**Kick-off: automatic sampler for thin-layer chromatography plates**

A group of contract testing laboratories wants a bench machine that draws samples from sealed vials and sprays them on chromatography plates as spots or bands. The group runs its machines itself and pays for every repair, so its own technicians must be able to change worn parts at the bench with hand tools.

**Targets**
- 200 machines a year. Works cost at most €6,500 each; one-off tooling at most €20,000 in all.
- Bench space 750 mm wide and 600 mm deep, under a shelf 650 mm above the bench, with the cover open or shut. Two people carry it: 40 kg at most.
- Plates 200 x 200 mm, 0.3 to 4 mm thick, up to 0.4 kg. Samples go anywhere from 10 mm inside the edges, and the spray distance must not depend on plate thickness.
- At least 50 vials of 2 mL, 12 x 32 mm, with crimped or screwed septum caps. Piercing a cap takes up to 40 N.
- Doses from 0.1 to 20 µL, with no contact with the layer. A 100 nL dose repeats within 2 %.
- The longest sideways move takes no more than 4 s.
- Whatever touches a sample is washed inside and out before the next one. Carry 200 mL of fresh solvent and room for as much waste. One broken container must not wet the electronics.

**Site**
- 230 V mains by an IEC C14 inlet; nitrogen at 4.5 to 6 bar by 4 mm tube; RS-232 to the laboratory's software.
- Flammable solvents, 15 to 30 °C. Safety to IEC 61010-1. All driven motion stops when the cover is opened.

**Our means**
A machine shop and a sheet shop of our own, with regular suppliers for castings, mouldings, extrusions, printed parts, springs, glass, coatings and electronics.

**Design reasoning**

**What vial, plate and bench ask of the layout**

1. *Loads.* Piercing is the only large force that the work puts on the frame: 40 N at the needle, 124 mm ahead of the cross rail, so 40 × 0.124 = 5.0 N m. Everything else is light and has to be in the right place.

2. *Who moves.* A tower carries the syringe along X; plate and vials move in Y beneath it. The alternative is a gantry over a fixed plate and rack. It would save depth, since my stage sweeps about 410 mm, but the 600 mm limit has room for that. The gantry would also have to carry the beam (608 × 101.6 × 9.53 mm, 1.6 kg) and its rail, on two more rails far apart, and its cable and tubes would flex in two level directions. Mine flex in one, in a single chain on a fixed beam.

3. *Width.* Rinse station, rack, waste plate and work plate stand in a row under 496 mm of needle travel. With a tower 96 mm wide that sweeps 592 mm, inside a 630 mm casing.

4. *Two Y slides.* One slide for rack and stage would save a motor and a rail. But the rack's far column is 279 mm left of the stage's middle, so piercing there would put 40 × 0.279 = 11 N m into the levelled stage. The rack gets its own slide: one rail, and two acetal glides at its free side.

**Piercing without bending the needle**

5. *A separate punch.* The needle is 0.5 mm outside, 0.2 mm inside and 93 mm long below its hub. Unguided it buckles at 20.2 EI/L² = 1.3 N. So a hardened 420 steel punch, 2.02 mm across with a 0.7 mm bore, pierces first and the needle follows inside it. The punch stands 9.5 mm out of its nozzle and carries 40 N / 2.8 mm² = 14 MPa. A steel bar over the rack holds the vial down as the punch leaves.

6. *Beam.* On its two uprights alone, 545 mm apart, the beam would bend FL³/48EI = 0.27 mm under 40 N. An angle between rack and stage cuts the span on the vial side to 204 mm, and the bending to 0.014 mm. The load also twists the beam, 162 mm ahead of its middle, which lets the needle rise by roughly another 0.08 mm; piercing can bear that. On the 15 mm rail, 5.0 N m makes 5,000 / 15 / 2 = 167 N on each row of balls in the two blocks, little for blocks rated in kilonewtons.

7. *Drives.* All are steppers run open loop from home sensors; servos with encoders would strain the cost aim.
   - Tower, stage, rack: belts, 40 mm a turn. 0.42 N m / 6.37 mm = 66 N at standstill; I count on 35 N at 200 mm/s. The tower, about 3 kg, needs 6 N to reach speed in 0.1 s, plus friction. A 2 mm screw at 40 mm/s would take 12 s for the long move.
   - Punch and lift: 2 mm lead screws. 40 N × 2 mm / (2π × 0.3) = 0.042 N m, from motors of 0.14 N m.
   - Plunger: 1 mm lead. An allowance of 50 N takes 0.027 N m of 0.14 N m.

**One spray distance for every plate**

8. *Locate the layer, not the glass.* A fixed table would put a 4 mm plate 3.7 mm higher than a 0.3 mm sheet. Instead, sprung supports lift each plate against lips at front and rear, so the layer always lies at 172 mm. The supports can sink 3.7 mm from their place under 1 mm glass.

9. *Getting a plate in.* The seat is 202.5 mm long for a 200 mm plate. The plate goes under the 4.5 mm rear lip, past the 1.5 mm front lip with 1 mm to spare, and is drawn forward.

10. *Stage drive under a closed deck.* Rails and belt lie below the deck; only a 12.7 mm blade rises, through an 18 mm slot. Three screws level the stage. One rail lies against a milled shoulder. The other floats until the carriage has set it parallel.

11. *Spray.* Gas leaves between needle and punch, through 0.19 mm². At 1.2 L/min that is 106 m/s, and with both tips 1 mm up, only the lips touch the layer.

**Measuring 100 nL**

12. A 25 µL syringe has a 60 mm scale, so 100 nL is 0.24 mm: 384 microsteps at 1,600 a turn. A preloaded nut takes out the screw's play, and two bearings take the thrust.

**Solvent, gas and mains in one casing**

13. *Washing.* The well washes 21.5 mm of needle and overflows into a funnel beside it. Nitrogen is there already, so an ejector draws the waste and no vacuum pump is needed.

14. *Separation.* Both bottles stand in one drip tray, with pump and solvent valve above it. The controller and gas valves have a bay of their own on the left, behind a rear hatch. Mains parts lie under the chassis plate.

15. *Cover.* A front in one piece, hinged at the top, would reach 861 mm when folded up along its slope. Hinged part-way up, the flap reaches 591 mm as it swings past upright, and 573 mm when open. A reed switch at the flap cuts the drivers' enable line. A second switch, pushed by the flap, cuts their 24 V through a relay.

**What 40 kg and 200 a year settle**

16. *Chassis.* A 7.94 mm aluminium plate. In steel of equal stiffness, 5.5 mm thick, it would weigh 9.7 kg instead of 4.8 kg and take the machine to about 41 kg, over the mass limit.

17. *Casing.* Folded steel sheet on an aluminium tray. Moulds for shells this size would use up the tooling money; only the small key caps are moulded.

**Making**
- Casing, covers and sheet brackets: laser, brake, mostly powder coated. All bends have a 1.6 mm inside radius.
- Chassis and beam: rail seats and dowel holes milled in one set-up, so the rails that lie on a shoulder need no alignment to the frame.
- Stage and rack carriages, flat plates: laser-cut 6061 blanks, holes milled.
- X carriage, arms, ledges and slider: milled 6061. Posts: turned.
- Rack and drip tray: milled PP. Rinse block and glides: milled acetal.
- Hood: cast acrylic, laser-cut and cemented, with a sawn top.
- Bought: motors, rails, belts, syringe, valves, pump, 24 V supply, bottles, hinges, cable chain.

**Assembly and service**
1. Fit rails, drives and carriages to the chassis plate, then posts and uprights.
2. Lower it on the tray with its supply; slide on the base cover.
3. Fit rack, channel cover with its stop switch, and bar, then beam and X rail.
4. Build the stage, square it to the X rail with a dial gauge and level it.
5. Build the tower on the bench and screw it to its blocks; fit the chain.
6. Add bulkhead, fluids and leads, then housing, back panel, hatch and hood. Its two knurled screws go in through the front opening before the flap is hung; later they are reached through the open flap.

The syringe comes out from the front by three knurled screws. Punch and nozzle are changed together.

**Check against the brief**
- *Bench space:* met; 637 × 536 mm over switches and unions. The 64 mm left in depth must take the tubes and the mains plug, best an angled one. As it opens, the flap swings 105 mm out past the front edge.
- *Shelf:* met; 500 mm shut, 591 mm at the top of the flap's swing.
- *Mass:* met by estimate, 36 kg; to be weighed.
- *Plates and reach:* met, to 5 mm from the edges. The springs clamp 1 mm glass with 9 N; a 0.4 kg plate of 4 mm glass weighs 3 N more, but presses them 3 mm further, which adds more than that.
- *Spray distance:* met for full-length plates. A plate only 100 mm deep tilts its support and needs a second plate of equal thickness behind it.
- *Vials:* met, 66.
- *Piercing:* met by rating; the punch drive's 40 N has no margin beyond its short peak of 100 N, so its force at piercing speed must be measured. If a cap drags back with the full 40 N, the bar over the vials bows about 1 mm.
- *Doses:* range met, 0.24 to 48 mm of stroke. Repeatability to be tested.
- *Longest move:* met, about 2.6 s.
- *Washing:* met for the needle's depth: the well's 21.5 mm covers the 20.5 mm that a vial wets at most, and the drawn cycle wets 18.5 mm and dips 20.3 mm. The wet needle also draws back through the punch's bore, which has no wash of its own, so carry-over is to be tested. For the punch the target is missed: its tip must dip in the well too, and the syringe must flush its bore with clean solvent from above. How much solvent and time that takes is to be worked out.
- *Solvent:* met, two 250 mL bottles. The mains inlet lies below that bay, so tray and liner matter. A brimful bottle can spill about 334 mL. Beside the other bottle and the shelf, a drip tray 11 mm deep would hold only about 240 mL, so ours is 18 mm deep: 517 − 68 − 31 = 418 mL. That leaves 84 mL for broken glass; a whole bottle has 86 mL of it, neck included, so a brimful one misses by 2 mL. Both must stop at 250 mL (250 + 86 = 336 mL), the waste by a count of pump strokes. A bottle must rise 19 mm to clear the rim, and the niche gives it 26 mm.
- *Mains, nitrogen, RS-232:* met by C14 inlet and 85 to 264 V supply, 4 mm union and 10 bar regulator, and D-sub socket.
- *Flammable solvents, 15 to 30 °C:* open. Vapour near relay, switches and motors must be worked out before release, and warming without a fan measured at 30 °C.
- *Stop on opening:* two switches cut all six axes, whose coasting is to be measured. Neither cuts the rinse pump, so its feed must move behind the relay. There is no separate stop button. IEC 61010-1 to be tested. Should the reed switch stick, the punch could come down on a hand, so a second one in the channel cover's front, pushed by the flap itself, cuts the drivers' 24 V through a relay on the controller board: broken at the flap, that current could spark in solvent vapour. The switch is sealed and carries only the coil's 15 mA. Without current the motors lose their place, so after each opening all axes home again, punch and lift first.
- *Repairs with hand tools:* met for syringe and punch, but a new nozzle needs a centring mandrel and a pin spanner. For the stage's belt, hood, stage and base cover come off, for the rack's the channel cover; both jobs must be tried, dial gauge included.
- *Cost and tooling:* not costed; both must be priced before release. Folded casing, open-loop steppers and milled small parts serve them.
- *Other weak spots:* lost steps show only at the next homing, so the software must home after every sample. By its weight alone the hood would resist with an estimated 7.2 N m against 5.5 N m from a hand forcing the open flap. It could tip forward and drop on the user's arms, so a knurled screw through a hole in each of its two rear lugs holds it down.

The model below doesn't have the punch's wash or the rinse pump's feed behind the relay yet; both must be settled before the first machine goes out.

design.py (build123d, millimetres) builds the pieces and their assembly, and ends with product, the parts list, where each made piece names the folder of its shop programs. Its other words: bodies: what moves as one, the first standing still; joins: how the copies of a body hold; joints: a tree, each at 0 in the pose drawn; holds_by: the pair that keeps a setting, or hand, or load; stops: copies that meet at the end of a range; couples: gears, screws, belts and cables; springs: their two ends; cables: drawn only; order: each copy with the way it comes from, and how far; show: about six seconds of the product at work; yearly: how many are made in a year; spec: the ratings, loads, sizes and flows of such a product; drives: what moves each axis; tools: tool points with their payload; unit: two parts of one bought reducer or screw. Part 1 of 5:

FILE: design.py
"""Automatic sampler for thin-layer plates: a syringe tower on X, a plate stage and a vial rack on Y, under an acrylic hood."""
import math

from build123d import *


UP, DOWN, LEFT, RIGHT, FORE, AFT = (0, 0, 1), (0, 0, -1), (-1, 0, 0), (1, 0, 0), (0, -1, 0), (0, 1, 0)
BOTH = (-1, 1)

# ---- Stock and standard sizes
SKIN, STOUT, PANEL, BEND_R = 1.21, 1.52, 1.9, 1.6  # sheet gauges, inside radius of all bends
PLATE, SLAB, THICK = 6.35, 7.94, 9.53  # aluminium plate
PITCH = {3: 0.5, 4: 0.7, 5: 0.8, 6: 1.0}  # ISO coarse threads
CLEAR = {3: 3.4, 4: 4.5, 6: 6.6}
COUNTERBORE = {3: 6.0, 4: 8.0, 6: 11.0}
CLINCH_HOLE = {3: 4.2, 4: 5.4}
DOWEL_TIGHT, DOWEL_SLIP, LEAD_IN = 3.98, 4.02, 0.3  # for ISO 2338 pins of 4
CORNER = 3.5  # milled inside corners
EDGE_BREAK, FREE_EDGE = 0.3, 25  # the casing's cut edges are broken where they are longer than this

# ---- Casing
HALF, FRONT, BACK, HEIGHT = 315, -265, 265, 500
FOOT_H, LIP_Z, SKIRT_Z, DECK, LEAN = 12, 25, 90, 135, 22
WALL_Y, ROOF_CUT, SEAM, ROOF_SEAM = 130, 50, 0.3, 0.5
INNER, BACK_INNER = HALF - SKIN - 0.1, BACK - SKIN - 0.1
SLOPE = Plane((0, FRONT, LIP_Z), RIGHT, (0, -math.cos(math.radians(LEAN)), math.sin(math.radians(LEAN))))  # the leaning front: across, up it, out of it
DECK_S = (DECK - LIP_Z) / math.cos(math.radians(LEAN))
WELL_X, WELL_Y = (-270, -59.5), -208
TUNNEL_X, TUNNEL_Y, MOUTH_X, MOUTH_Z = 271, 238, 305.5, 245
NICHE_X, NICHE_Z, NICHE_FLOOR = (2, 272), (294, 469), 287
LINER_X, ALCOVE_X = (-1, 310), 290  # the niche runs on behind the wall as an alcove, which holds all solvent joints over the drip tray
SHELF_Z = 301
DRIP_WALL, DRIP_Y, DRIP_RIM = 3, (133, 237), 308  # the rim stays 1 under the lowest tube that leaves the alcove
BOTTLE_Z = NICHE_FLOOR + DRIP_WALL
BOTTLES = [(80, 182), (194, 182)]
FEET = [(s * 285, y) for s in BOTH for y in (-222, 246)]
TRAY_SCREWS, BACK_SCREWS = [(150, 88), (225, 35)], [(254, 70), (254, 420)]  # y, z on each side
FLANGE_X, TRAY_FLANGE_Z, ROOF_LIP_X, ROOF_LIP_Z = 305, 30, 5, 430  # the back panel is screwed to a flange of the tray and to a lip of the roof
TRAY_FLANGE_SCREWS, ROOF_LIP_SCREWS = [(x, 23) for x in (-210, -70, 70, 210)], [(x, 440) for x in (70, 210)]
DATA_SOCKET, STANDBY_SWITCH = (175, 359), (175, 301)  # y, z on the left wall
INLET, MAINS_SWITCH, GAS_INLET, EXHAUST = (180, 50), (225, 50), (-60, 60), (-90, 60)  # x, z on the back
INLET_SCREWS = 40  # flange of an IEC C14 inlet
SUPPLY, SUPPLY_SCREWS = (185, 110), [(185, 82.5), (185, 137.5)]  # all mains parts lie under the right of the chassis, away from the solvent
EARTH_STUD, BOND_STUD, DECK_STUD, CHASSIS_EARTH = (150, 200), (245, 150), (245, 60), (245, 205)
HOUSING_STUD, BACK_STUD, BULKHEAD_STUD = (220, 330), (135, 50), (-275, 270)
HATCH_X, HATCH_Z, HATCH_LAP = (-296, -12), (298, HEIGHT - ROOF_CUT), 14
FLAP_SWITCH, FLAP_MAGNET = (-285, -198), (5, 15, 3)  # the reed stands above the steel deck, 11 beside a magnet that lies along it: 10 mT
STOP_SWITCH = (-256, 140.5)  # x, z on the channel cover's front; the closed flap pushes its plunger in
BELT_PLUG_D = 38  # over the stage's tension slide

# ---- Hood
PANE, HOOD_TOP, HOOD_SEAM = 5, 498, 356
HINGE_X, HINGE_RISE, HINGE_HOLES, HINGE_HALF, HINGE_LEAF = 240, 4, (13, 10), 18, (4.2, 15)
HANDLE_X, HANDLE_S, HOOD_SCREW_X, HOOD_SCREW_Z, HOOD_SHOULDER = 60, 136, 298, 484, 6.5
HOOD_FOOT_W, HOOD_FOOT_Y, HOOD_SLOT = 18, (-205, 128), (8, 11)

# ---- Keypad, on the leaning front
PAD_X, PAD_S, FILM = (100, 262), (21, 101), 0.5
LCD, LCD_WINDOW = (167, 63.5), (98, 20)
KEYS, KEY_SIZE = [(125, 34.5), (147.5, 34.5), (170, 34.5), (237, 34.5), (237, 87)], (17, 10)
ARROWS, ARROW_SIZE = [((237, 68), 0), ((237, 54), 180)], (15, 11)
LAMPS, KEY_TRAVEL, KEY_Z, KEY_WALL = [(121, 89), (159, 89)], 0.3, (-6.8, 1.7), 1.4
PAD_STANDOFFS, PAD_DEPTH, BOARD, DISPLAY_SOCKET = [(x, s) for x in (106, 200, 256) for s in (27, 95)], 12, 1.6, (180, 66)

CHASSIS = 95  # top of the chassis plate
UPRIGHT_X, UPRIGHT_W, UPRIGHT_H = 285, 25.4, 101.6
BEAM_X, BEAM_Y = 304, (133, 234.6)
BEAM_Z = CHASSIS + UPRIGHT_H
BEAM_TOP = BEAM_Z + THICK
UPRIGHT_SCREWS_Y, UPRIGHT_DOWELS_Y, UPRIGHT_BACK_Z = (161, 225), (140, 208), (30, 70)
ANGLE_X, ANGLE_W, ANGLE_L, ANGLE_SCREWS_Y, ANGLE_TOP_X = -68, 50.8, 76.2, (165, 200), -40
DECK_SCREWS = [(-283, 117), (283, 117), (-300, -190), (300, -190)]
DECK_POSTS = DECK_SCREWS + [(-20, 220), (220, 220)]  # under the beam, where no driver reaches, the deck only lies on its posts
WELL_SCREWS = [(-48, -170), (-48, 100)]
FLOOR_SCREWS, CORNER_SCREW = [(-195, -24), (-101, -24)], (-266, 177)  # in the floor and the back of the rack's well
POST_D, PILLAR_D = 7.9, 19
BULKHEAD_GAP, SPACER_SHANK = 6, 6  # the bulkhead stands off the beam, which gives the cable chain 6 at its side
BULKHEAD_Y, BULKHEAD_TOP, BEAM_BACK_X = BEAM_Y[1] + BULKHEAD_GAP, 470, (-150, 0, 150)
LINER_Y = BULKHEAD_Y - STOUT
SCREEN_SCREWS = [(-45, 185), (258, 185)]
NICHE_SCREWS = [(x, z) for x in (20, 254) for z in (330, 440)]
BAY_Y, BAY_X, BAY_Z = 160, (-293, -14), (302, 452)  # controller and gas valves look backward from a panel, through a window in the bulkhead, at the hatch
BAY_POSTS = [(x, z) for x in (-280, -30) for z in (BAY_Z[0] - 10, BAY_Z[1] + 10)]
CONTROLLER, CONTROLLER_SIZE, CONTROLLER_RISE = (-200, 380), (180, 130), 10
CONTROLLER_Y = BAY_Y - PANEL + CONTROLLER_RISE
CONTROLLER_HOLES, PLUG_H = [(x, y) for x in (-85, 0, 85) for y in (-60, 60)], 9
CONTACT_PITCH = 2  # JST PH, for the switches and the data line; what draws power has JST XH, so that the leads can't be swapped to their harm
SOCKETS = {"supply": (-80, -46), "standby": (-80, 16), "x motor": (-58, -50), "rack motor": (-34, -50), "stage motor": (-10, -50), "tower": (44, -58), "keypad": (30, 54), "data": (-80, 30), "pressure": (70, 55),
           "x sensor": (-66, 55), "rack sensor": (-50, 55), "stage sensor": (-34, 55), "flap": (-18, 55), "relay": (-80, 2), **{f"valve {k + 1}": (82, 2 + 12 * k) for k in range(4)}}
GAS_VALVES = SPRAY_VALVE, SUCTION_VALVE = [(-94 + 22 * k, 340) for k in range(2)]
REGULATOR, PRESSURE_SWITCH, THROTTLE, EJECTOR, CHECK_VALVE = (-88, 412), (-55, 428), (-55, 388), (-28, 410), (-28, 340)
RINSE_PUMP, WASTE_VALVE, RELIEF_VALVE, NICHE_GROMMET = ((ALCOVE_X, z) for z in (438, 388, 345, 314))  # the pump's inlet is 65 over a full bottle's level, so a loose joint can't siphon
GROMMETS = FOIL_GROMMET, TUBE_GROMMET = [(CONTROLLER[0] - SOCKETS["tower"][0], 225), (-75, 225)]

# ---- Linear rails: width, height, height over the block, block's width and length, its holes across and along, their depth, pitch of the rail's holes
MGN9C, MGN9H = (9, 6.5, 10, 20, 29, 15, 10, 3, 20), (9, 6.5, 10, 20, 40, 15, 16, 3, 20)
MGN12C, MGN15C = (12, 8, 13, 27, 35, 20, 15, 3.5, 25), (15, 10, 16, 32, 42, 25, 20, 4, 40)
RAIL_SEAT, SEAT_PLAY, SEAT_END = 1.6, 2, 6.5  # the long rails lie in milled seats, against a shoulder that is cut in one set-up with the dowel holes
X_SINK, Y_SINK, LIFT_SINK, SLIDER_T, ARM_T = 4.6, SLAB - 5, 2.85, 9.5, 5.5  # so that each block's screws end 0.5 short of their holes
BUFFER_D, SENSOR_EYE = 8, 16
NEMA17, NEMA14 = (42.3, 40, 31), (35.2, 34, 26)  # square, length, screw pitch
PILOT_HOLE, ROTOR_D, ROTOR_SET = 22.3, 20, 9

# ---- Belt drives: GT2, 20 teeth, 40 mm a turn
BELT_LEAD, BELT_T, BELT_W, BELT_RISE = 40, 1.4, 6, 7.5
PULLEY_R = BELT_LEAD / math.tau
TENSION_T, TENSION_SCREWS, IDLER_RELIEF = 3.04, 14, 10
ANCHOR_SCREWS, ANCHOR_SET, ANCHOR_H, ANCHOR_FLOOR, PAD_T = (10, 6.5), 4, MGN12C[2] - RAIL_SEAT, (0.8, 4.2), 1.9

# ---- Tower axis
TOWER_X, NEEDLE_Y, X_RANGE = 56, 22, (-304, 192)
X_RAIL_Y, X_RAIL_L, X_BLOCKS = 146, 596, (-24, 24)
X_RAIL_SCREWS = [-280, -200, -120, -40, 0, 120, 200, 280]
X_BELT_Y, X_PULLEY = 183, 285
X_RAIL_Z = BEAM_TOP - RAIL_SEAT
X_CARRIAGE_Z, X_CARRIAGE_T, LEG_H = X_RAIL_Z + MGN15C[2], 11.1, 40.5
X_MOTOR_H, X_FOOT_SCREWS, X_FOOT_SINK = 27, [(s * 12, 30) for s in BOTH], 5  # 2.8 stay free under shaft and pulley, for the endless belt to slip through
CHAIN_Y, CHAIN_R, CHAIN_LENGTH = 218.5, 28, 338  # cable chain of 26 links, fixed at the middle of the travel; 10.8 stay free over it
CHAIN_SIZE, CHAIN_ROOM, CHAIN_FLOOR, CHAIN_END, FOIL_W = (31.5, 12.5), 25, 1.5, (-14, 6), 21
CHAIN_SCREWS = [(sum(CHAIN_END) / 2 + s * 5, CHAIN_Y) for s in BOTH]
MAST_Z, MAST_TOP = X_CARRIAGE_Z + X_CARRIAGE_T, BEAM_TOP + 2 * CHAIN_R

# ---- Stage axis
Y_RANGE, Y_MIDDLE, Y_CARRIAGE = (-2, 195), 98, -60
Y_RAILS_X, Y_RAIL_Y, Y_RAIL_L, Y_BLOCKS = (38, 158), -133, 340, (-45, 45)
Y_RAIL_SCREWS = [5, 55, 80, 155, 205, 255, 305, 330]
Y_IDLER, Y_BELT_SPAN = -165, 390
BASE_RAIL_Z = CHASSIS - RAIL_SEAT
CARRIAGE_Z = BASE_RAIL_Z + MGN12C[2]
CARRIAGE_TOP = CARRIAGE_Z + SLAB
BLADE_W, BLADE_L, BLADE_H, BLADE_SCREWS = 12.7, 110, 28, (-45, 0, 45)
SLOT_W, SLOT_Y, RIM_T = 18, (-121, 196), 3.04
CARRIER_Z = CARRIAGE_TOP + BLADE_H
STAGE_X, STAGE_Y, STAGE_Z, LAYER_Z = (-55, 252), (-176, 26.5), 153, 172
LEVEL_POINTS = [(20, -150), (20, 0), (140, -75)]  # screws against disc springs, 0.4 each way, turned through holes in the supports
DIVIDER_X, DIVIDER_Y = 47, (-125, -25)
LEDGE_T, LEDGE_Z, FRONT_LIP, REAR_LIP = 6, (149, 173), 1.5, 4.5  # a plate is pushed under the rear lip, pressed past the front one and drawn forward
WASTE_LEDGE, WORK_LEDGE = (-55, 46), (48, 252)
WASTE_LEDGE_SCREWS, WORK_LEDGE_SCREWS = [(-18, 159.5), (18, 159.5), (30, 156.5)], [(-78, 156.5), (-40, 159.5), (8, 156.5), (24, 159.5), (59, 159.5)]
GLASS, GLASS_T, SUPPORT_T = (100, 200), 1, 4.76
WASTE_SUPPORT, WORK_SUPPORT = (-47, 44.5), (49.5, 241)  # each plate's outer edge stands 8 over its support, for the fingers
FINGER_TAB = (17, 50)  # presses the work support down
LIP_RAMP = (1, 0.6)  # an empty support rises to the lips, so a sheet of 0.3 is clamped with 7 N, as glass is with 9
WASTE_PINS, WORK_PINS = [(x, y) for x in (-40, 33) for y in (-164, 12)], [(x, y) for x in (61, 225) for y in (-164, 12)]
SUPPORT_Z = LAYER_Z - GLASS_T - SUPPORT_T
SUPPORT_GIVE, SPRING_POCKET, SPRING_D, SPRING_WIRE, SPRING_FREE = SUPPORT_Z - STAGE_Z - THICK, 6, 7, 0.6, 14

# ---- Rack axis
RACK_X, RACK_Y, RACK_RANGE, VIAL_PITCH = -137, -8, (-88, 120), 17.5
RACK_RAIL_X, RACK_RAIL_Y, RACK_BELT_X, RACK_IDLER = -217, -162, -240, -185
RACK_RAIL_SCREWS = [5, 55, 80, 155, 230, 255, 305, 330]
RACK_SIZE, RACK_BODY, VIAL_Z, RACK_TOP = (113, 200), (106, 194), 112.5, 138  # 35.3 under the stripper bar, for a vial of 32 with a crimp or screw cap
RACK_KEY, RACK_LEAD_IN = 7.5, 2.5  # one cut corner lets the rack in one way only
CARRIER_SIZE, CARRIER_LOW, CARRIER_SPACERS = (128, 214), 105, [(-75, y) for y in (-85, 0, 85)]
GLIDES_Y, GLIDE_SCREWS = (-80, 80), [(-15, 116), (15, 116)]
POCKETS = [((i - 2.5) * VIAL_PITCH, (j - 5) * VIAL_PITCH) for i in range(6) for j in range(11)]
VIALS = [POCKETS[11 * i + j] for i, count in enumerate((7, 7, 3, 2, 2, 7)) for j in range(count)]
COVER_X, COVER_Y, COVER_Z, COVER_SCREWS = (-269, -208), (-206, 239), 149, [(-222, -5), (-238, 108)]
COVER_LIP, LIP_SCREW = 12, (-129, 141.8)  # y, z on the right
STAND_TOP = COVER_Z - SKIN
STAND_SCREWS, STAND_Y = [(-262, 2), (-262, 100)], (-12, 115)
FUNNEL_X, RINSE_WELL_X, RINSE_BLOCK_SCREW, RINSE_BLOCK_H = -246, -233, (-249, 34.5), 22
RINSE_FOOT, RINSE_FOOT_H, PORT_THREAD, PORT_DEPTH = (-252, -227.5, 16, 28), 12, 7, 9.5
WELL_DEPTH, WEIR = 23, (2.4, 1.5)  # 21.5 of the needle are washed, of 20.5 that a vial wets; the surplus runs over the weir into the funnel
PORTS_Z = STAND_TOP - RINSE_FOOT_H
BAR_SCREWS = [(-220, 29), (-65, 29)]

# ---- Tower: x from the needle, y and z as in the machine
TOWER_HALF, TOWER_FACE, TOWER_Z, TOWER_CUT, TOWER_SLOT = 48, 42, (176, 481), (20, 15), 8
TOWER_PLATE_Y = 108
TOWER_BACK = TOWER_PLATE_Y + SLAB
TOWER_SCREWS, TOWER_COVER_SCREWS = [(s * x, z) for s in BOTH for x, z in ((18, 239), (40, 255))], [(112, 200), (112, 440)]
LEG_T = 10  # the tower's screws lie flush in the carriage's legs, 4 from the housing
TUBE_WAY, TUBE_WAY_D = (40.5, 238), 7  # gas and waste tubes pass to the right of all that moves in the tower
FACE_SCREWS, SIDE_PORT_FITTING, GAS_HOLE = [(-8.5, 210.5), (18, 203)], (37, 240), (37, 187)
JUNCTION, JUNCTION_SIZE, JUNCTION_HOLES = (0, 335), (80, 76), [(x, y) for x in (-35, 35) for y in (-33, 33)]
JUNCTION_SOCKETS = {"controller": (0, -31), "punch motor": (-23, -31), "punch sensor": (23, -31), "lift motor": (-23, 31), "lift sensor": (-8, 31), "plunger sensor": (8, 31), "plunger motor": (23, 31)}
LIFT_RANGE, PUNCH_RANGE, PLUNGER_RANGE = (-62, 3), (-35, 0), (-66, 2)
LIFT_RAIL, LIFT_BLOCKS, LIFT_RAIL_SCREWS = (262, 457), (352, 425), (272, 312, 392, 452)
PUNCH_RAIL, PUNCH_BLOCK, PUNCH_RAIL_SCREWS = (180, 265), 239, (188, 208, 228, 248)
PLUNGER_RAIL, PLUNGER_BLOCK, PLUNGER_RAIL_SCREWS = (346, 458), 434, (353, 393, 453)
SLIDE_Y = TOWER_PLATE_Y - MGN9H[2]
LIFT_FACE = SLIDE_Y - PLATE
ACTUATOR, ACTUATOR_LEAD, ACTUATOR_L, NUT_SCREWS, NUT_SEAT = (26, 72), 2, 95, 8.5, 9
LIFT_MOTOR_Z, PUNCH_MOTOR_Z, SHELF_T, MOTOR_SHELF_SCREWS = 424, 278, 8, (20, 38)
LIFT_NUT_Z, PUNCH_NUT_Z, LUG_SCREWS, LUG_FOOT = 405, 260, (-6, 6), 8
PLUNGER_SCREW, PLUNGER_LEAD = (-24, 66), 1
HOLDER_Z, HOLDER_H, HUB_D, HOLDER_SCREWS = 277, 15, 9, (-24, -2)
BEARING_BLOCK_Z, BEARING_BLOCK_H, BEARING_BLOCK_SCREWS, RETAINER_SCREWS, RETAINER_GAP = 318, 12, 9, 12, 0.3
PLUNGER_ARM_Z, PLUNGER_ARM_H, CLAMP_H, CLAMP_SCREW_Y = 448, 14, 11, 31
BUTTON, FORK_T, FORK_SLOT, FORK_Y = (8, 3), 3.04, 3.4, (17, 35.8)  # the fork clamps the plunger's button by its faces, wherever within 1.3 the barrel has put it
CLAMP_Z, CLAMP_Y, HEEL_Y = PLUNGER_ARM_Z - CLAMP_H, (16, 38), (33.5, 36)
FORK_Z = CLAMP_Z - BUTTON[1] - FORK_T
HEAD_Z, GAS_PORT_Z, SIDE_PORT_Z = 196, 193, 343
HEAD_SCREWS, HEAD_DOWELS = ([(x, SLIDE_Y - SLIDER_T / 2) for x in xs] for xs in ((10, 24), (2, 32)))
HEAD_FOOT, HEAD_DOWEL_DEPTH, NOZZLE_FLOAT = 10, 7, 0.75  # the nozzle is centred on a mandrel in the syringe's seat, and clamped there by its nut
NEEDLE_D, NEEDLE_TIP, PUNCH_D, PUNCH_BORE, PUNCH_TIP = 0.5, 178, 2.02, 0.7, 176  # 1.2 L/min leave the ring between the two at 100 m/s
NOZZLE_NOSE, PUNCH_SEAT, GUIDE_BORE, GUIDE_THREAD = 10.5, 4.7, 0.55, 8
NOZZLE_FLATS, FLATS_Z = 11, -1.5  # a spanner holds the nozzle while a pin spanner turns its nut
NUT_PINS, NUT_PIN_D = 9, 2.5
PUNCH_TIGHT, PUNCH_BEVEL, PUNCH_LEAD_IN, CHAMBER_Z = 2, 20, (0.25, 1.2), -4.5
HEAD_TOP = HEAD_Z + PLATE
NECK = 3  # half the width of the arms in the cover's slot


# ================================================================ Features that many pieces share
def at(point, way=UP, x=None):
    """A place whose z points along way."""
    return Plane(origin=point, x_dir=x, z_dir=way).location


def level(z):
    return Plane.XY.offset(z)


def across(y):
    """An upright plane at y with x and z as its axes; it faces the front."""
    return Plane.XZ.offset(-y)


def on_slope(x, s, out=0):
    return tuple(SLOPE.from_local_coords((x, s, out)))


def square(x, y, a, b=None):
    """Four points round x, y, a apart in x and b apart in y."""
    return [(x + i * a / 2, y + j * (b or a) / 2) for i in BOTH for j in BOTH]


def rectangle(x0, x1, y0, y1, r=0):
    return [(x0, y0, r), (x1, y0, r), (x1, y1, r), (x0, y1, r)]


def prism(plane, corners, height, mode=Mode.ADD, draft=0):
    """Extrudes an outline along the plane's normal; a corner's third number is its radius."""
    with BuildSketch(plane) as sketch:
        with BuildLine():
            Polyline(*[c[:2] for c in corners], close=True)
        make_face()
        for x, y, r in (c for c in corners if len(c) > 2 and c[2]):
            fillet(sketch.vertices().sort_by_distance((x, y, 0))[0], r)
    extrude(sketch.sketch, height, dir=plane.z_dir, taper=draft, mode=mode)


def block(x0, x1, y0, y1, z0, z1, r=0, mode=Mode.ADD):
    prism(level(z0), rectangle(x0, x1, y0, y1, r), z1 - z0, mode)


def turned(profile, place=Location(), mode=Mode.ADD):
    """Revolves a profile of (radius, z) about z."""
    plane = Plane(place * Plane.XZ.location)
    with BuildSketch(plane) as sketch:
        Polygon(*profile, align=None)
    revolve(sketch.sketch, Axis(plane.origin, plane.y_dir), mode=mode)


def pins(points, way, d, length, mode=Mode.ADD):
    with Locations(*[at(p, way) for p in points]):
        Cylinder(d / 2, length, align=(Align.CENTER, Align.CENTER, Align.MIN), mode=mode)


def holes(points, way, d, depth):
    """Holes into the face that looks along way."""
    pins(points, -Vector(way), d, depth, Mode.SUBTRACT)


def tapped(points, way, m, depth):
    """Blind threads, drilled three pitches deeper."""
    holes(points, way, m, depth)
    holes(points, way, m - PITCH[m], depth + 3 * PITCH[m])


def counterbored(points, way, m, depth, through):
    holes(points, way, CLEAR[m], through)
    holes(points, way, COUNTERBORE[m], depth)


def countersunk(points, way, d, across_mouth):
    """A 90 degree cone at the mouth of holes of d."""
    with Locations(*[at(p, -Vector(way)) for p in points]):
        Cone(across_mouth / 2, d / 2, (across_mouth - d) / 2, align=(Align.CENTER, Align.CENTER, Align.MIN), mode=Mode.SUBTRACT)


def reamed(points, way, d, depth):
    holes(points, way, d, depth)
    countersunk(points, way, d, d + 2 * LEAD_IN)


def dowel_seats(points, way, depth):
    """Blind press fits; the drill goes deeper than the reamer."""
    reamed(points, way, DOWEL_TIGHT, depth)
    holes(points, way, 3.8, depth + 0.55)


def up(points, z):
    return [(x, y, z) for x, y in points]


def facing(points, y):
    return [(x, y, z) for x, z in points]


def beside(points, x):
    return [(x, y, z) for y, z in points]


def wall(corners, outward, t):
    """A flat of a sheet piece, by the corners of its outer face."""
    plane = Plane(origin=corners[0], z_dir=outward)
    prism(plane, [tuple(plane.to_local_coords(Vector(c)))[:2] for c in corners], -t)


def bend(a, b, outward, onward, t, angle=90):
    """The bend that leaves a flat at its edge a to b, toward onward, and turns away from outward."""
    a, b, n = Vector(a), Vector(b), Vector(outward)
    with BuildSketch(Plane(a, n, (b - a).cross(n))) as edge:
        Rectangle(t, (b - a).length, align=(Align.MAX, Align.MAX))
    revolve(edge.sketch, Axis(a - n * (BEND_R + t), n.cross(Vector(onward))), angle)


def setback(t, angle=90):
    """From the outside corner of a bend to its start."""
    return (BEND_R + t) * math.tan(math.radians(angle / 2))


def break_edges(sheet, t, size):
    """Breaks the free cut edges of a sheet piece on both faces; bend reliefs and the holes of clinch nuts stay as cut."""
    if size:
        rims = [f for f in sheet.faces() if f.area < t * f.outer_wire().length / 2 and any(abs(e.length - t) < 0.001 for e in f.edges())]
        chamfer([e for rim in rims for e in rim.edges().filter_by(GeomType.LINE) if e.length > FREE_EDGE], size)


# ================================================================ Hole patterns that two pieces share
def block_holes(rail, x, y):
    return square(x, y, rail[5], rail[6])


def buffers(rail, first, last, travel):
    """Where along its rail the two buffers of an axis stand."""
    return first + travel[0] - (rail[4] + BUFFER_D) / 2, last + travel[1] + (rail[4] + BUFFER_D) / 2


X_RAIL_HOLES = [(x, X_RAIL_Y) for x in X_RAIL_SCREWS]
X_BLOCK_HOLES = [p for x in X_BLOCKS for p in square(x, X_RAIL_Y, MGN15C[6], MGN15C[5])]
X_BUFFERS = [(TOWER_X + x, X_RAIL_Y + 12) for x in buffers(MGN15C, *X_BLOCKS, X_RANGE)]
X_SENSOR, X_ANCHOR = (-240, X_RAIL_Y + 22), (0, X_BELT_Y + PULLEY_R)
X_ANCHOR_HOLES = [(s * ANCHOR_SCREWS[0], X_ANCHOR[1] + ANCHOR_SCREWS[1]) for s in BOTH]
X_TENSION_HOLES = [(X_PULLEY, X_BELT_Y + s * TENSION_SCREWS) for s in BOTH]
X_FOOT_HOLES = [(x - X_PULLEY, y + X_BELT_Y) for x, y in X_FOOT_SCREWS]
UPRIGHT_HOLES = [(s * UPRIGHT_X, y) for s in BOTH for y in UPRIGHT_SCREWS_Y]
UPRIGHT_DOWELS = [(s * UPRIGHT_X, y) for s in BOTH for y in UPRIGHT_DOWELS_Y]
UPRIGHT_BACK_HOLES = [(s * UPRIGHT_X, CHASSIS + z) for s in BOTH for z in UPRIGHT_BACK_Z]
BEAM_BACK_HOLES = [(x, BEAM_Z + THICK / 2) for x in BEAM_BACK_X]
ANGLE_FOOT_HOLES, ANGLE_TOP_HOLES = ([(x, y) for y in ANGLE_SCREWS_Y] for x in (ANGLE_X + SLAB / 2, ANGLE_TOP_X))
BASE_RAIL_HOLES = [(x, Y_RAIL_Y + y) for x in Y_RAILS_X for y in Y_RAIL_SCREWS] + [(RACK_RAIL_X, RACK_RAIL_Y + y) for y in RACK_RAIL_SCREWS]
BASE_RAIL_SEATS = [(Y_RAILS_X[0] + SEAT_PLAY / 2, Y_RAIL_Y), (Y_RAILS_X[1], Y_RAIL_Y), (RACK_RAIL_X, RACK_RAIL_Y)]  # the stage's left rail floats, and follows the right one
BASE_MOTORS = [(Y_MIDDLE, Y_IDLER + Y_BELT_SPAN), (RACK_BELT_X, RACK_IDLER + Y_BELT_SPAN)]
BASE_IDLERS = [(Y_MIDDLE, Y_IDLER), (RACK_BELT_X, RACK_IDLER)]
BASE_MOTOR_HOLES = [p for motor in BASE_MOTORS for p in square(*motor, NEMA17[2])]
BASE_TENSION_HOLES = [(x + s * TENSION_SCREWS, y) for x, y in BASE_IDLERS for s in BOTH]
BASE_BUFFERS = [(x + 10.5, y + d) for x, y, travel in ((Y_RAILS_X[1], Y_CARRIAGE, Y_RANGE), (RACK_RAIL_X, RACK_Y, RACK_RANGE)) for d in buffers(MGN12C, *Y_BLOCKS, travel)]
BASE_SENSORS = [(Y_RAILS_X[1] + 19, -138), (RACK_RAIL_X + 19, -168)]
Y_BLOCK_HOLES = [p for x in Y_RAILS_X for y in Y_BLOCKS for p in block_holes(MGN12C, x - Y_MIDDLE, y)]
Y_ANCHOR_HOLES = [(PULLEY_R + ANCHOR_SCREWS[1], s * ANCHOR_SCREWS[0]) for s in BOTH]
RACK_BLOCK_HOLES = [p for y in Y_BLOCKS for p in block_holes(MGN12C, RACK_RAIL_X - RACK_X, y)]
GLIDE_HOLES = [(middle + y, z) for middle in GLIDES_Y for y, z in GLIDE_SCREWS]
RACK_ANCHOR_HOLES = [(RACK_BELT_X - RACK_X - x, y) for x, y in Y_ANCHOR_HOLES]
LEDGES = [(sum(span) / 2, screws) for span, screws in ((WASTE_LEDGE, WASTE_LEDGE_SCREWS), (WORK_LEDGE, WORK_LEDGE_SCREWS))]
LEDGE_HOLES = {s: [(middle - s * x, z) for middle, screws in LEDGES for x, z in screws] for s in BOTH}  # front, rear
HINGE_SCREWS = {s: [(i * HINGE_X + j * HINGE_HOLES[0], HOOD_SEAM + s * HINGE_HOLES[1]) for i in BOTH for j in BOTH] for s in BOTH}  # flap, pane
INLET_HOLES = [(INLET[0] + s * INLET_SCREWS / 2, INLET[1]) for s in BOTH]
HATCH_HOLES = [(x + s * HATCH_LAP / 2, z - i * 15) for s, x in zip(BOTH, HATCH_X) for i, z in zip(BOTH, HATCH_Z)]
SOCKET_HOLES = [(DATA_SOCKET[0], DATA_SOCKET[1] + s * 12.5) for s in BOTH]
GAS_UNITS, WET_UNITS = [*GAS_VALVES, REGULATOR, PRESSURE_SWITCH, THROTTLE, EJECTOR, CHECK_VALVE], [RINSE_PUMP, WASTE_VALVE, RELIEF_VALVE]
GAS_UNIT_HOLES, WET_UNIT_HOLES = ([(x, z + s * 8) for x, z in units for s in BOTH] for units in (GAS_UNITS, WET_UNITS))
CONTROLLER_POSTS = [(CONTROLLER[0] + x, CONTROLLER[1] + z) for x, z in CONTROLLER_HOLES]
JUNCTION_POSTS = [(JUNCTION[0] + x, JUNCTION[1] + z) for x, z in JUNCTION_HOLES]
TOWER_RAIL_HOLES = [(0, z) for z in LIFT_RAIL_SCREWS] + [(ACTUATOR[0], z) for z in PUNCH_RAIL_SCREWS]
TOWER_BUFFERS = [(-9, z) for z in buffers(MGN9H, *LIFT_BLOCKS, LIFT_RANGE)] + [(ACTUATOR[0] + 9, z) for z in buffers(MGN9H, PUNCH_BLOCK, PUNCH_BLOCK, PUNCH_RANGE)]
PUNCH_HOME = -1  # the sensor sees the block only while the punch's tip is 1 above the divider pins, or higher
TOWER_SENSORS = [(-15.5, 427), (ACTUATOR[0] - 15.5, PUNCH_BLOCK + MGN9H[4] / 2 + PUNCH_HOME - SENSOR_EYE)]
MOTOR_SHELF_HOLES = {z: [(x, z - SHELF_T / 2) for x in MOTOR_SHELF_SCREWS] for z in (LIFT_MOTOR_Z, PUNCH_MOTOR_Z)}
LIFT_BLOCK_HOLES = [p for z in LIFT_BLOCKS for p in block_holes(MGN9H, 0, z)]
PUNCH_BLOCK_HOLES, PLUNGER_BLOCK_HOLES = block_holes(MGN9H, ACTUATOR[0], PUNCH_BLOCK), block_holes(MGN9C, PLUNGER_SCREW[0], PLUNGER_BLOCK)
PLUNGER_RAIL_HOLES = [(PLUNGER_SCREW[0], z) for z in PLUNGER_RAIL_SCREWS]
PLUNGER_BUFFERS = [(PLUNGER_SCREW[0] - 9, z) for z in buffers(MGN9C, PLUNGER_BLOCK, PLUNGER_BLOCK, PLUNGER_RANGE)]
PLUNGER_SENSOR = (PLUNGER_SCREW[0] - 15.5, 428)
HOLDER_HOLES = [(x, HOLDER_Z + HOLDER_H / 2) for x in HOLDER_SCREWS]
BEARING_BLOCK_HOLES = [(PLUNGER_SCREW[0] + s * BEARING_BLOCK_SCREWS, BEARING_BLOCK_Z + BEARING_BLOCK_H / 2) for s in BOTH]
LUG_HOLES = [(x, LIFT_NUT_Z - NUT_SEAT / 2) for x in LUG_SCREWS]
ACTUATOR_NUT_HOLES, PLUNGER_NUT_HOLES = ([(x, y + s * NUT_SCREWS) for s in BOTH] for x, y in (ACTUATOR, PLUNGER_SCREW))
RETAINER_HOLES = [(PLUNGER_SCREW[0], PLUNGER_SCREW[1] + s * RETAINER_SCREWS) for s in BOTH]


# ================================================================ Casing
def make_tray():
    t, r = STOUT, setback(STOUT)
    with BuildPart() as tray:
        wall(up([c[:2] for c in rectangle(r - INNER, INNER - r, FRONT + 5, BACK_INNER - r)], FOOT_H), DOWN, t)
        bend((-FLANGE_X, BACK_INNER - r, FOOT_H), (FLANGE_X, BACK_INNER - r, FOOT_H), DOWN, AFT, t)
        wall(facing([c[:2] for c in rectangle(-FLANGE_X, FLANGE_X, FOOT_H + r, TRAY_FLANGE_Z)], BACK_INNER), AFT, t)
        holes(facing(TRAY_FLANGE_SCREWS, BACK_INNER), AFT, CLINCH_HOLE[3], t)
        for s in BOTH:
            side = (s, 0, 0)
            bend((s * (INNER - r), FRONT + 5, FOOT_H), (s * (INNER - r), 243, FOOT_H), DOWN, side, t)
            wall(beside([(FRONT + 5, FOOT_H + r), (243, FOOT_H + r), (243, 115), (-220, 115)], s * INNER), side, t)
            holes(beside(TRAY_SCREWS, s * INNER), side, CLINCH_HOLE[3], t)
        holes(up(FEET, FOOT_H), DOWN, CLEAR[6], t)
        holes(up(SUPPLY_SCREWS, FOOT_H), DOWN, CLEAR[3], t)
        holes(up([EARTH_STUD, BOND_STUD], FOOT_H), DOWN, 4, t)
        with Locations((SUPPLY[0], SUPPLY[1] - 90, FOOT_H)), GridLocations(12, 0, 9, 1):  # air for the supply
            Box(4, 50, 2 * t, mode=Mode.SUBTRACT)
    return tray.part


def arrow(grow=0):
    w, h = ARROW_SIZE[0] / 2 + 2 * grow, ARROW_SIZE[1] / 2
    return [(-w, -h - grow, 1 + grow), (w, -h - grow, 1 + grow), (0, h + 2 * grow + 1, 1 + grow)]


def keypad_openings(plane, depth):
    prism(plane, rectangle(LCD[0] - LCD_WINDOW[0] / 2, LCD[0] + LCD_WINDOW[0] / 2, LCD[1] - LCD_WINDOW[1] / 2, LCD[1] + LCD_WINDOW[1] / 2, 1), depth, Mode.SUBTRACT)
    w, h = (v / 2 + 0.4 for v in KEY_SIZE)
    for x, s in KEYS:
        prism(plane, rectangle(x - w, x + w, s - h, s + h, 1.9), depth, Mode.SUBTRACT)
    for point, turn in ARROWS:
        prism(Plane(plane.location * Pos(*point) * Rot(Z=turn)), arrow(0.4), depth, Mode.SUBTRACT)
    pins([plane.from_local_coords(p) for p in LAMPS], plane.z_dir * depth, 3.1, abs(depth), Mode.SUBTRACT)


def make_base_cover(edge_break=EDGE_BREAK):
    t, r = SKIN, setback(SKIN)
    x, rear = HALF - r, WALL_Y - SEAM
    low, high = setback(t, LEAN), DECK_S - setback(t, 90 - LEAN)
    edge = on_slope(0, DECK_S)[1] + setback(t, 90 - LEAN)
    with BuildPart() as cover:
        # deck, with the rack's well; it runs on under the beam
        wall(up([(-x, edge), (x, edge), (x, rear), (TUNNEL_X, rear), (TUNNEL_X, TUNNEL_Y), (WELL_X[1], TUNNEL_Y), (WELL_X[1], WELL_Y),
                 (WELL_X[0], WELL_Y), (WELL_X[0], rear), (-x, rear)], DECK), UP, t)
        bend((-x, edge, DECK), (x, edge, DECK), UP, FORE, t, 90 - LEAN)
        wall([on_slope(-x, low), on_slope(x, low), on_slope(x, high), on_slope(-x, high)], SLOPE.z_dir, t)
        bend(on_slope(-x, low), on_slope(x, low), SLOPE.z_dir, -SLOPE.y_dir, t, LEAN)
        wall(facing([c[:2] for c in rectangle(-x, x, FOOT_H, LIP_Z - low)], FRONT), FORE, t)
        for s in BOTH:  # skirt from the deck and cheek from the front, meeting in a mitre
            side = (s, 0, 0)
            bend((s * x, edge + 0.5, DECK), (s * x, rear, DECK), UP, side, t)
            wall(beside([(edge + 0.5, DECK - r), (rear, DECK - r), (rear, SKIRT_Z), (-192, SKIRT_Z)], s * HALF), side, t)
            bend(on_slope(s * x, low + 1), on_slope(s * x, high - 0.5), SLOPE.z_dir, side, t)
            wall(beside([on_slope(0, high - 0.5, -r)[1:], on_slope(0, low + 1, -r)[1:], (FRONT + r + 1, FOOT_H), (-212, FOOT_H), (-192.5, SKIRT_Z)], s * HALF), side, t)
        block(Y_MIDDLE - SLOT_W / 2, Y_MIDDLE + SLOT_W / 2, *SLOT_Y, DECK - t, DECK, 3, Mode.SUBTRACT)
        holes(up(DECK_SCREWS, DECK), UP, CLEAR[4], t)
        holes([(Y_MIDDLE, Y_IDLER, DECK)], UP, BELT_PLUG_D, t)
        holes(up([FLAP_SWITCH], DECK), UP, CLEAR[6], t)
        holes(up([DECK_STUD], DECK), UP, 4, t)
        keypad_openings(SLOPE, -t)
        holes([on_slope(*p) for p in PAD_STANDOFFS], SLOPE.z_dir, CLINCH_HOLE[3], t)
        break_edges(cover, t, edge_break)
    return cover.part


def make_rear_housing(edge_break=EDGE_BREAK):
    t, r, gap = SKIN, setback(SKIN), SKIN + ROOF_SEAM
    x, foot, ridge, short = HALF - r, DECK + SEAM, BACK - ROOF_CUT, setback(t, 45)
    fall, rise, cut = Vector(0, 1, -1).normalized(), Vector(0, 1, 1).normalized(), BACK_INNER - ridge
    eaves = cut * math.sqrt(2) - short
    with BuildPart() as housing:
        wall(facing([(-x, foot), (-MOUTH_X, foot), (-MOUTH_X, MOUTH_Z), (MOUTH_X, MOUTH_Z), (MOUTH_X, foot), (x, foot), (x, HEIGHT - r), (-x, HEIGHT - r)], WALL_Y), FORE, t)
        bend((-x, WALL_Y, HEIGHT - r), (x, WALL_Y, HEIGHT - r), FORE, UP, t)
        wall(up([c[:2] for c in rectangle(-HALF, HALF, WALL_Y + r, ridge - short)], HEIGHT), UP, t)
        bend((-HALF, ridge - short, HEIGHT), (HALF, ridge - short, HEIGHT), UP, AFT, t, 45)
        wall([Vector(s * HALF, ridge, HEIGHT) + fall * d for s, d in ((-1, short), (1, short), (1, eaves), (-1, eaves))], rise, t)
        bend(*(Vector(u, ridge, HEIGHT) + fall * eaves for u in (ROOF_LIP_X, FLANGE_X)), rise, fall, t, 45)
        wall(facing([c[:2] for c in rectangle(ROOF_LIP_X, FLANGE_X, ROOF_LIP_Z, HEIGHT - cut - short)], BACK_INNER), AFT, t)
        holes(facing(ROOF_LIP_SCREWS, BACK_INNER), AFT, CLINCH_HOLE[3], t)
        for s in BOTH:
            side = (s, 0, 0)
            bend((s * x, WALL_Y, foot), (s * x, WALL_Y, HEIGHT - r - 1), FORE, side, t)
            wall(beside([(WALL_Y + r, FOOT_H), (BACK, FOOT_H), (BACK, HEIGHT - ROOF_CUT - 1.5 * gap), (ridge - gap / 2, HEIGHT - gap), (WALL_Y + r + 2, HEIGHT - gap), (WALL_Y + r, HEIGHT - r - 1)], s * HALF), side, t)
            holes(beside(TRAY_SCREWS + BACK_SCREWS, s * HALF), side, CLEAR[3] + 0.4, t)
        prism(across(WALL_Y), rectangle(*NICHE_X, *NICHE_Z, 4), -t, Mode.SUBTRACT)
        holes([(s * HOOD_SCREW_X, WALL_Y, HOOD_SCREW_Z) for s in BOTH], FORE, CLINCH_HOLE[4], t)
        holes(beside([HOUSING_STUD], -HALF), LEFT, 4, t)
        left = Plane.YZ.offset(-HALF)
        y, z = DATA_SOCKET  # cut-out of a nine-pin D-sub, screws 25 apart
        prism(left, rectangle(y - 5.7, y + 5.7, z - 9.5, z + 9.5, 2), t, Mode.SUBTRACT)
        holes(beside(SOCKET_HOLES, -HALF), LEFT, CLEAR[3], t)
        y, z = STANDBY_SWITCH
        prism(left, rectangle(y - 6.5, y + 6.5, z - 9.6, z + 9.6), t, Mode.SUBTRACT)
        break_edges(housing, t, edge_break)
    return housing.part


def make_back_panel(edge_break=EDGE_BREAK):
    t, r, z = SKIN, setback(SKIN), (FOOT_H + 2, HATCH_Z[1])
    with BuildPart() as panel:
        wall(facing([c[:2] for c in rectangle(r - INNER, INNER - r, *z)], BACK), AFT, t)
        for s in BOTH:
            side = (s, 0, 0)
            bend((s * (INNER - r), BACK, z[0]), (s * (INNER - r), BACK, z[1]), AFT, side, t)
            wall(beside([c[:2] for c in rectangle(BACK - 20, BACK - r, *z)], s * INNER), side, t)
            holes(beside(BACK_SCREWS, s * INNER), side, CLINCH_HOLE[3], t)
        x, z = INLET  # cut-out of an IEC C14 inlet
        prism(across(BACK), rectangle(x - 14.5, x + 14.5, z - 16.5, z + 16.5, 2), t, Mode.SUBTRACT)
        holes(facing(INLET_HOLES, BACK), AFT, CLINCH_HOLE[3], t)
        x, z = MAINS_SWITCH
        prism(across(BACK), rectangle(x - 6.5, x + 6.5, z - 9.6, z + 9.6), t, Mode.SUBTRACT)
        holes(facing([GAS_INLET, EXHAUST], BACK), AFT, 12.3, t)
        holes(facing([BACK_STUD], BACK), AFT, 4, t)
        holes(facing(TRAY_FLANGE_SCREWS + ROOF_LIP_SCREWS, BACK), AFT, CLEAR[3] + 0.8, t)
        prism(across(BACK), rectangle(*HATCH_X, HATCH_Z[0], HEIGHT, 5), t, Mode.SUBTRACT)
        holes(facing(HATCH_HOLES, BACK), AFT, CLINCH_HOLE[3], t)
        break_edges(panel, t, edge_break)
    return panel.part


def make_hatch(edge_break=EDGE_BREAK):  # behind it lie the controller's plugs and fuse, the regulator and the gas valves
    with BuildPart() as hatch:
        prism(across(BACK), rectangle(HATCH_X[0] - HATCH_LAP, HATCH_X[1] + HATCH_LAP, HATCH_Z[0] - 8, HATCH_Z[1], 3), -SKIN)
        holes(facing(HATCH_HOLES, BACK), FORE, CLEAR[3] + 0.4, SKIN)
        holes(facing([THROTTLE], BACK), FORE, 8, SKIN)  # for the screwdriver that sets the spray gas
        with Locations((CONTROLLER[0], BACK, 400)), GridLocations(12, 0, 13, 1):
            Box(4, 2 * SKIN, 50, mode=Mode.SUBTRACT)
        if edge_break:  # it is handled, so its holes and vents are broken too
            chamfer([e for face in hatch.faces().filter_by(Axis.Y).sort_by(SortBy.AREA)[-2:] for e in face.edges()], edge_break)
    return hatch.part


def make_bulkhead():
    with BuildPart() as sheet:
        prism(across(BULKHEAD_Y), rectangle(-BEAM_X, BEAM_X, CHASSIS + 1, BULKHEAD_TOP, 4), -PANEL)
        for s in BOTH:  # over the pillars' screws
            prism(across(BULKHEAD_Y), rectangle(*sorted((s * TUNNEL_X, s * HALF)), CHASSIS - 10, CHASSIS + 10, 4), -PANEL, Mode.SUBTRACT)
        holes(facing(UPRIGHT_BACK_HOLES + BEAM_BACK_HOLES, BULKHEAD_Y), FORE, SPACER_SHANK, PANEL)
        holes(facing(BAY_POSTS, BULKHEAD_Y), FORE, CLEAR[4], PANEL)
        holes(facing(WET_UNIT_HOLES, BULKHEAD_Y), FORE, CLEAR[3] + 0.4, PANEL)
        holes(facing([NICHE_GROMMET], BULKHEAD_Y), FORE, 16, PANEL)
        holes(facing([*SCREEN_SCREWS, *NICHE_SCREWS, CORNER_SCREW], BULKHEAD_Y), FORE, CLINCH_HOLE[3], PANEL)
        holes(facing(GROMMETS, BULKHEAD_Y), FORE, 30, PANEL)
        holes(facing([BULKHEAD_STUD], BULKHEAD_Y), FORE, 4, PANEL)
        prism(across(BULKHEAD_Y), rectangle(*BAY_X, *BAY_Z, 5), -PANEL, Mode.SUBTRACT)
        prism(across(BULKHEAD_Y), rectangle(Y_MIDDLE - 22, Y_MIDDLE + 22, CHASSIS, CHASSIS + 22), -PANEL, Mode.SUBTRACT)  # round the stage's pulley
        prism(across(BULKHEAD_Y), rectangle(COVER_X[0] + 6, COVER_X[1] - 6, 120, 142, 8), -PANEL, Mode.SUBTRACT)  # tubes from the channel
    return sheet.part


def make_service_panel():
    with BuildPart() as sheet:
        prism(across(BAY_Y), rectangle(*BAY_X, BAY_Z[0] - 18, BULKHEAD_TOP, 4), PANEL)
        holes(facing(BAY_POSTS, BAY_Y), AFT, CLEAR[4], PANEL)
        holes(facing(GAS_UNIT_HOLES, BAY_Y), AFT, CLEAR[3], PANEL)
        holes(facing(CONTROLLER_POSTS, BAY_Y), AFT, CLINCH_HOLE[3], PANEL)
    return sheet.part


def make_splash_screen():
    with BuildPart() as screen:
        prism(across(BULKHEAD_Y), rectangle(WELL_X[1] + 1, TUNNEL_X, DECK + 1, BEAM_Z - 1, 2), SKIN)
        holes(facing(SCREEN_SCREWS, BULKHEAD_Y), AFT, CLEAR[3], SKIN)
    return screen.part


def make_niche_liner():
    t, r, mouth = STOUT, setback(STOUT), WALL_Y + SKIN + 0.8
    x0, x1, z0, z1, y = *LINER_X, NICHE_FLOOR - t, NICHE_Z[1] + 3, BULKHEAD_Y
    with BuildPart() as liner:
        wall(facing([c[:2] for c in rectangle(x0 + r, x1 - r, z0 + r, z1 - r)], y), AFT, t)
        for x, s in ((x0, -1), (x1, 1)):
            bend((x - s * r, y, z0 + r + 1), (x - s * r, y, z1 - r - 1), AFT, (s, 0, 0), t)
            wall(beside([c[:2] for c in rectangle(mouth, y - r, z0 + t + SEAM, z1 - t - SEAM)], x), (s, 0, 0), t)
        for z, s in ((z0, -1), (z1, 1)):
            bend((x0 + r + 1, y, z - s * r), (x1 - r - 1, y, z - s * r), AFT, (0, 0, s), t)
            wall(up([c[:2] for c in rectangle(x0 + t, x1 - t, mouth, y - r)], z), (0, 0, s), t)
        holes(facing(NICHE_SCREWS, y), AFT, CLEAR[3], t)
        holes(facing(WET_UNIT_HOLES, y), AFT, CLEAR[3] + 0.4, t)
        holes(facing([NICHE_GROMMET], y), AFT, 16, t)  # tubes leave the alcove unbroken, over the tray's rim
    return liner.part


def make_drip_tray():  # lies under bottles and alcove and holds 517 mL, or 418 beside a bottle and the shelf; a step in its front wall keeps the shelf in place
    (x0, x1), (y0, y1), w, step = (LINER_X[0] + 3, LINER_X[1] - 3), DRIP_Y, DRIP_WALL, (NICHE_X[1] - 3, DRIP_Y[0] + 18)
    with BuildPart() as tray:
        block(x0, x1, y0, y1, NICHE_FLOOR, DRIP_RIM, 7 + w)
        basin = [(x0 + w, y0 + w), (step[0], y0 + w), step, (x1 - w, step[1]), (x1 - w, y1 - w), (x0 + w, y1 - w)]
        prism(level(BOTTLE_Z), [(*corner, 7) for corner in basin], DRIP_RIM - BOTTLE_Z, Mode.SUBTRACT)
    return tray.part

def make_bottle_shelf():
    t, r, x, y = STOUT, setback(STOUT), (NICHE_X[0] + 10, NICHE_X[1] - 10), (DRIP_Y[0] + DRIP_WALL + 0.5, DRIP_Y[1] - DRIP_WALL - 0.5)
    with BuildPart() as shelf:
        wall(up([c[:2] for c in rectangle(*x, y[0] + r, y[1] - r)], SHELF_Z), UP, t)
        for edge, s in zip(y, BOTH):
            bend((x[0], edge - s * r, SHELF_Z), (x[1], edge - s * r, SHELF_Z), UP, (0, s, 0), t)
            wall(facing([c[:2] for c in rectangle(*x, BOTTLE_Z, SHELF_Z - r)], edge), (0, s, 0), t)
        holes(up(BOTTLES, SHELF_Z), UP, 72, t)
    return shelf.part


def make_well_wall():
    t, r, x, y = SKIN, setback(SKIN), WELL_X[1], (WELL_Y + 2, WALL_Y)
    with BuildPart() as piece:
        wall(up([c[:2] for c in rectangle(x + r, x + 20, *y)], CHASSIS), DOWN, t)
        bend((x + r, y[0], CHASSIS), (x + r, y[1], CHASSIS), DOWN, LEFT, t)
        wall(beside([c[:2] for c in rectangle(*y, CHASSIS + r, DECK - t - 0.5)], x), LEFT, t)
        holes(up(WELL_SCREWS, CHASSIS), DOWN, CLEAR[3], t)
    return piece.part


def make_channel_cover():
    t, r = SKIN, setback(SKIN)
    (x0, x1), (y0, y1), notch = COVER_X, COVER_Y, (-258, 2, 42)
    with BuildPart() as cover:
        wall(up([(x0 + r, y0 + r), (x1 - r, y0 + r), (x1 - r, notch[1]), (notch[0], notch[1]), (notch[0], notch[2]), (x1 - r, notch[2]), (x1 - r, y1), (x0 + r, y1)], COVER_Z), UP, t)
        bend((x0 + r, y0 + r + 1, COVER_Z), (x0 + r, y1, COVER_Z), UP, LEFT, t)
        wall(beside([c[:2] for c in rectangle(y0 + t + SEAM, y1, CHASSIS, COVER_Z - r)], x0), LEFT, t)
        for a, b in ((y0 + r + 1, notch[1]), (notch[2], y1)):
            bend((x1 - r, a, COVER_Z), (x1 - r, b, COVER_Z), UP, RIGHT, t)
            wall(beside([c[:2] for c in rectangle(a, b, COVER_Z - COVER_LIP, COVER_Z - r)], x1), RIGHT, t)
        holes(beside([LIP_SCREW], x1), RIGHT, CLINCH_HOLE[3], t)
        bend((x0 + r + 1, y0 + r, COVER_Z), (x1 - r - 1, y0 + r, COVER_Z), UP, FORE, t)
        wall(facing([c[:2] for c in rectangle(x0 + t, x1 - t, 120, COVER_Z - r)], y0), FORE, t)
        holes(up(COVER_SCREWS, COVER_Z), UP, CLEAR[4], t)
        holes(facing([STOP_SWITCH], y0), FORE, CLEAR[6], t)
    return cover.part


def make_slot_rim():
    with BuildPart() as rim:
        block(-SLOT_W / 2 - 4, SLOT_W / 2 + 4, SLOT_Y[0] - 4, SLOT_Y[1] + 4, 0, RIM_T, 7)
        block(-SLOT_W / 2, SLOT_W / 2, *SLOT_Y, 0, RIM_T, 3, Mode.SUBTRACT)
    return rim.part


# ================================================================ Hood and keypad
HOOD_S = (HOOD_TOP - LIP_Z) / math.cos(math.radians(LEAN)) + PANE * math.tan(math.radians(LEAN))
FLAP_OPEN = 180 + 2 * math.degrees(math.atan(HINGE_RISE / (HOOD_S - HOOD_SEAM)))  # the open flap lies on the pane's upper edge


def behind_pane(z):
    return FRONT + (z - LIP_Z) * math.tan(math.radians(LEAN)) + PANE / math.cos(math.radians(LEAN))


def make_hood_side():
    with BuildPart() as side:
        prism(Plane.YZ, [(behind_pane(DECK), DECK), (WALL_Y, DECK), (WALL_Y, HOOD_TOP), (behind_pane(HOOD_TOP), HOOD_TOP)], PANE)
    return side.part


def make_hood_foot():  # cemented along a side's lower edge; it drops over the heads of two deck screws, and is turned over for the left
    edge, (y0, y1), (x, y) = HALF - PANE, HOOD_FOOT_Y, DECK_SCREWS[1]
    with BuildPart() as foot:
        prism(Plane.XY, [(edge, y0), (edge, y1), (x - 9, y1, 3), (x - 9, y - 12, 5), (edge - HOOD_FOOT_W, y - 30, 10), (edge - HOOD_FOOT_W, y0, 3)], PANE)
        with BuildSketch():
            with Locations(*[p for p in DECK_SCREWS if p[0] > 0]):
                SlotOverall(HOOD_SLOT[1], HOOD_SLOT[0], rotation=90)
        extrude(amount=PANE, mode=Mode.SUBTRACT)
    return foot.part


def make_hood_top():  # its front edge is bevelled and cemented to the pane, which carries it
    with BuildPart() as top:
        prism(Plane.YZ.offset(PANE - HALF), [(behind_pane(HOOD_TOP - PANE), 0), (WALL_Y, 0), (WALL_Y, PANE), (behind_pane(HOOD_TOP), PANE)], 2 * (HALF - PANE))
    return top.part


def make_hood_lug():  # the shoulder of a knurled screw goes through it and holds the hood down
    w = HALF - PANE - HOOD_SCREW_X
    with BuildPart() as lug:
        prism(Plane.XZ, rectangle(-w, w, -8, HOOD_TOP - PANE - HOOD_SCREW_Z), PANE)
        holes([(0, -PANE, 0)], FORE, HOOD_SHOULDER + 1.5, PANE)
    return lug.part


def make_hinge_plate():  # clamps the acrylic behind a leaf, which keeps the hinge's moment off the holes: 4.7 MPa
    with BuildPart() as plate:
        block(-HINGE_HALF, HINGE_HALF, *HINGE_LEAF, 0, STOUT, 1)
        holes([(s * HINGE_HOLES[0], HINGE_HOLES[1], STOUT) for s in BOTH], UP, CLEAR[3], STOUT)
    return plate.part


def make_front_pane():
    with BuildPart() as pane:
        block(-HALF, HALF, HOOD_SEAM + 0.75, HOOD_S, -PANE, 0)
        holes(up(HINGE_SCREWS[1], 0), UP, 4, PANE)
    return pane.part


def make_flap():
    with BuildPart() as flap:
        block(-HALF, HALF, DECK_S + 3, HOOD_SEAM - 0.75, -PANE, 0)
        holes(up(HINGE_SCREWS[-1], 0), UP, 4, PANE)
        holes([(s * HANDLE_X, HANDLE_S, 0) for s in BOTH], UP, 5, PANE)
    return flap.part


def make_keypad_film():
    with BuildPart() as film:
        block(*PAD_X, *PAD_S, 0, FILM, 3)
        keypad_openings(Plane.XY, FILM)
    return film.part


def key_cap(outline, pockets):
    low, top = KEY_Z
    with BuildPart() as cap:
        prism(level(low), outline, top - low, draft=1)
        chamfer(cap.edges().group_by(Axis.Z)[-1], 0.4)
        for pocket in pockets:  # cored out from behind
            prism(level(low), pocket, top - low - KEY_WALL, Mode.SUBTRACT, draft=1)
        block(-1.25, 1.25, -1.25, 1.25, low, 7.3 - PAD_DEPTH, mode=Mode.SUBTRACT)  # on the switch's square stem
        holes([(0, 0, low)], DOWN, 2, top - low - KEY_WALL)
    return cap.part


def make_key():
    w, h = (v / 2 for v in KEY_SIZE)
    return key_cap(rectangle(-w, w, -h, h, 1.5), [rectangle(*sorted((s * 2.5, s * (w - KEY_WALL))), KEY_WALL - h, h - KEY_WALL, 0.6) for s in BOTH])


def make_arrow_key():
    return key_cap(arrow(), [[(-5, -4.1, 0.5), (5, -4.1, 0.5), (3.9, -2.3, 0.5), (-3.9, -2.3, 0.5)]])


def circuit_board(outline, screws):
    with BuildPart() as board:
        prism(Plane.XY, outline, BOARD)
        holes(up(screws, 0), DOWN, 3.2, BOARD)
    return board.part


def make_display_board():
    return circuit_board(rectangle(PAD_X[0] + 1, PAD_X[1] - 1, PAD_S[0] + 1, PAD_S[1] - 1), PAD_STANDOFFS)


def make_controller_board():
    return circuit_board(rectangle(*(s * v / 2 for v in CONTROLLER_SIZE for s in BOTH)), CONTROLLER_HOLES)


def make_junction_board():
    return circuit_board(rectangle(*(s * v / 2 for v in JUNCTION_SIZE for s in BOTH)), JUNCTION_HOLES)
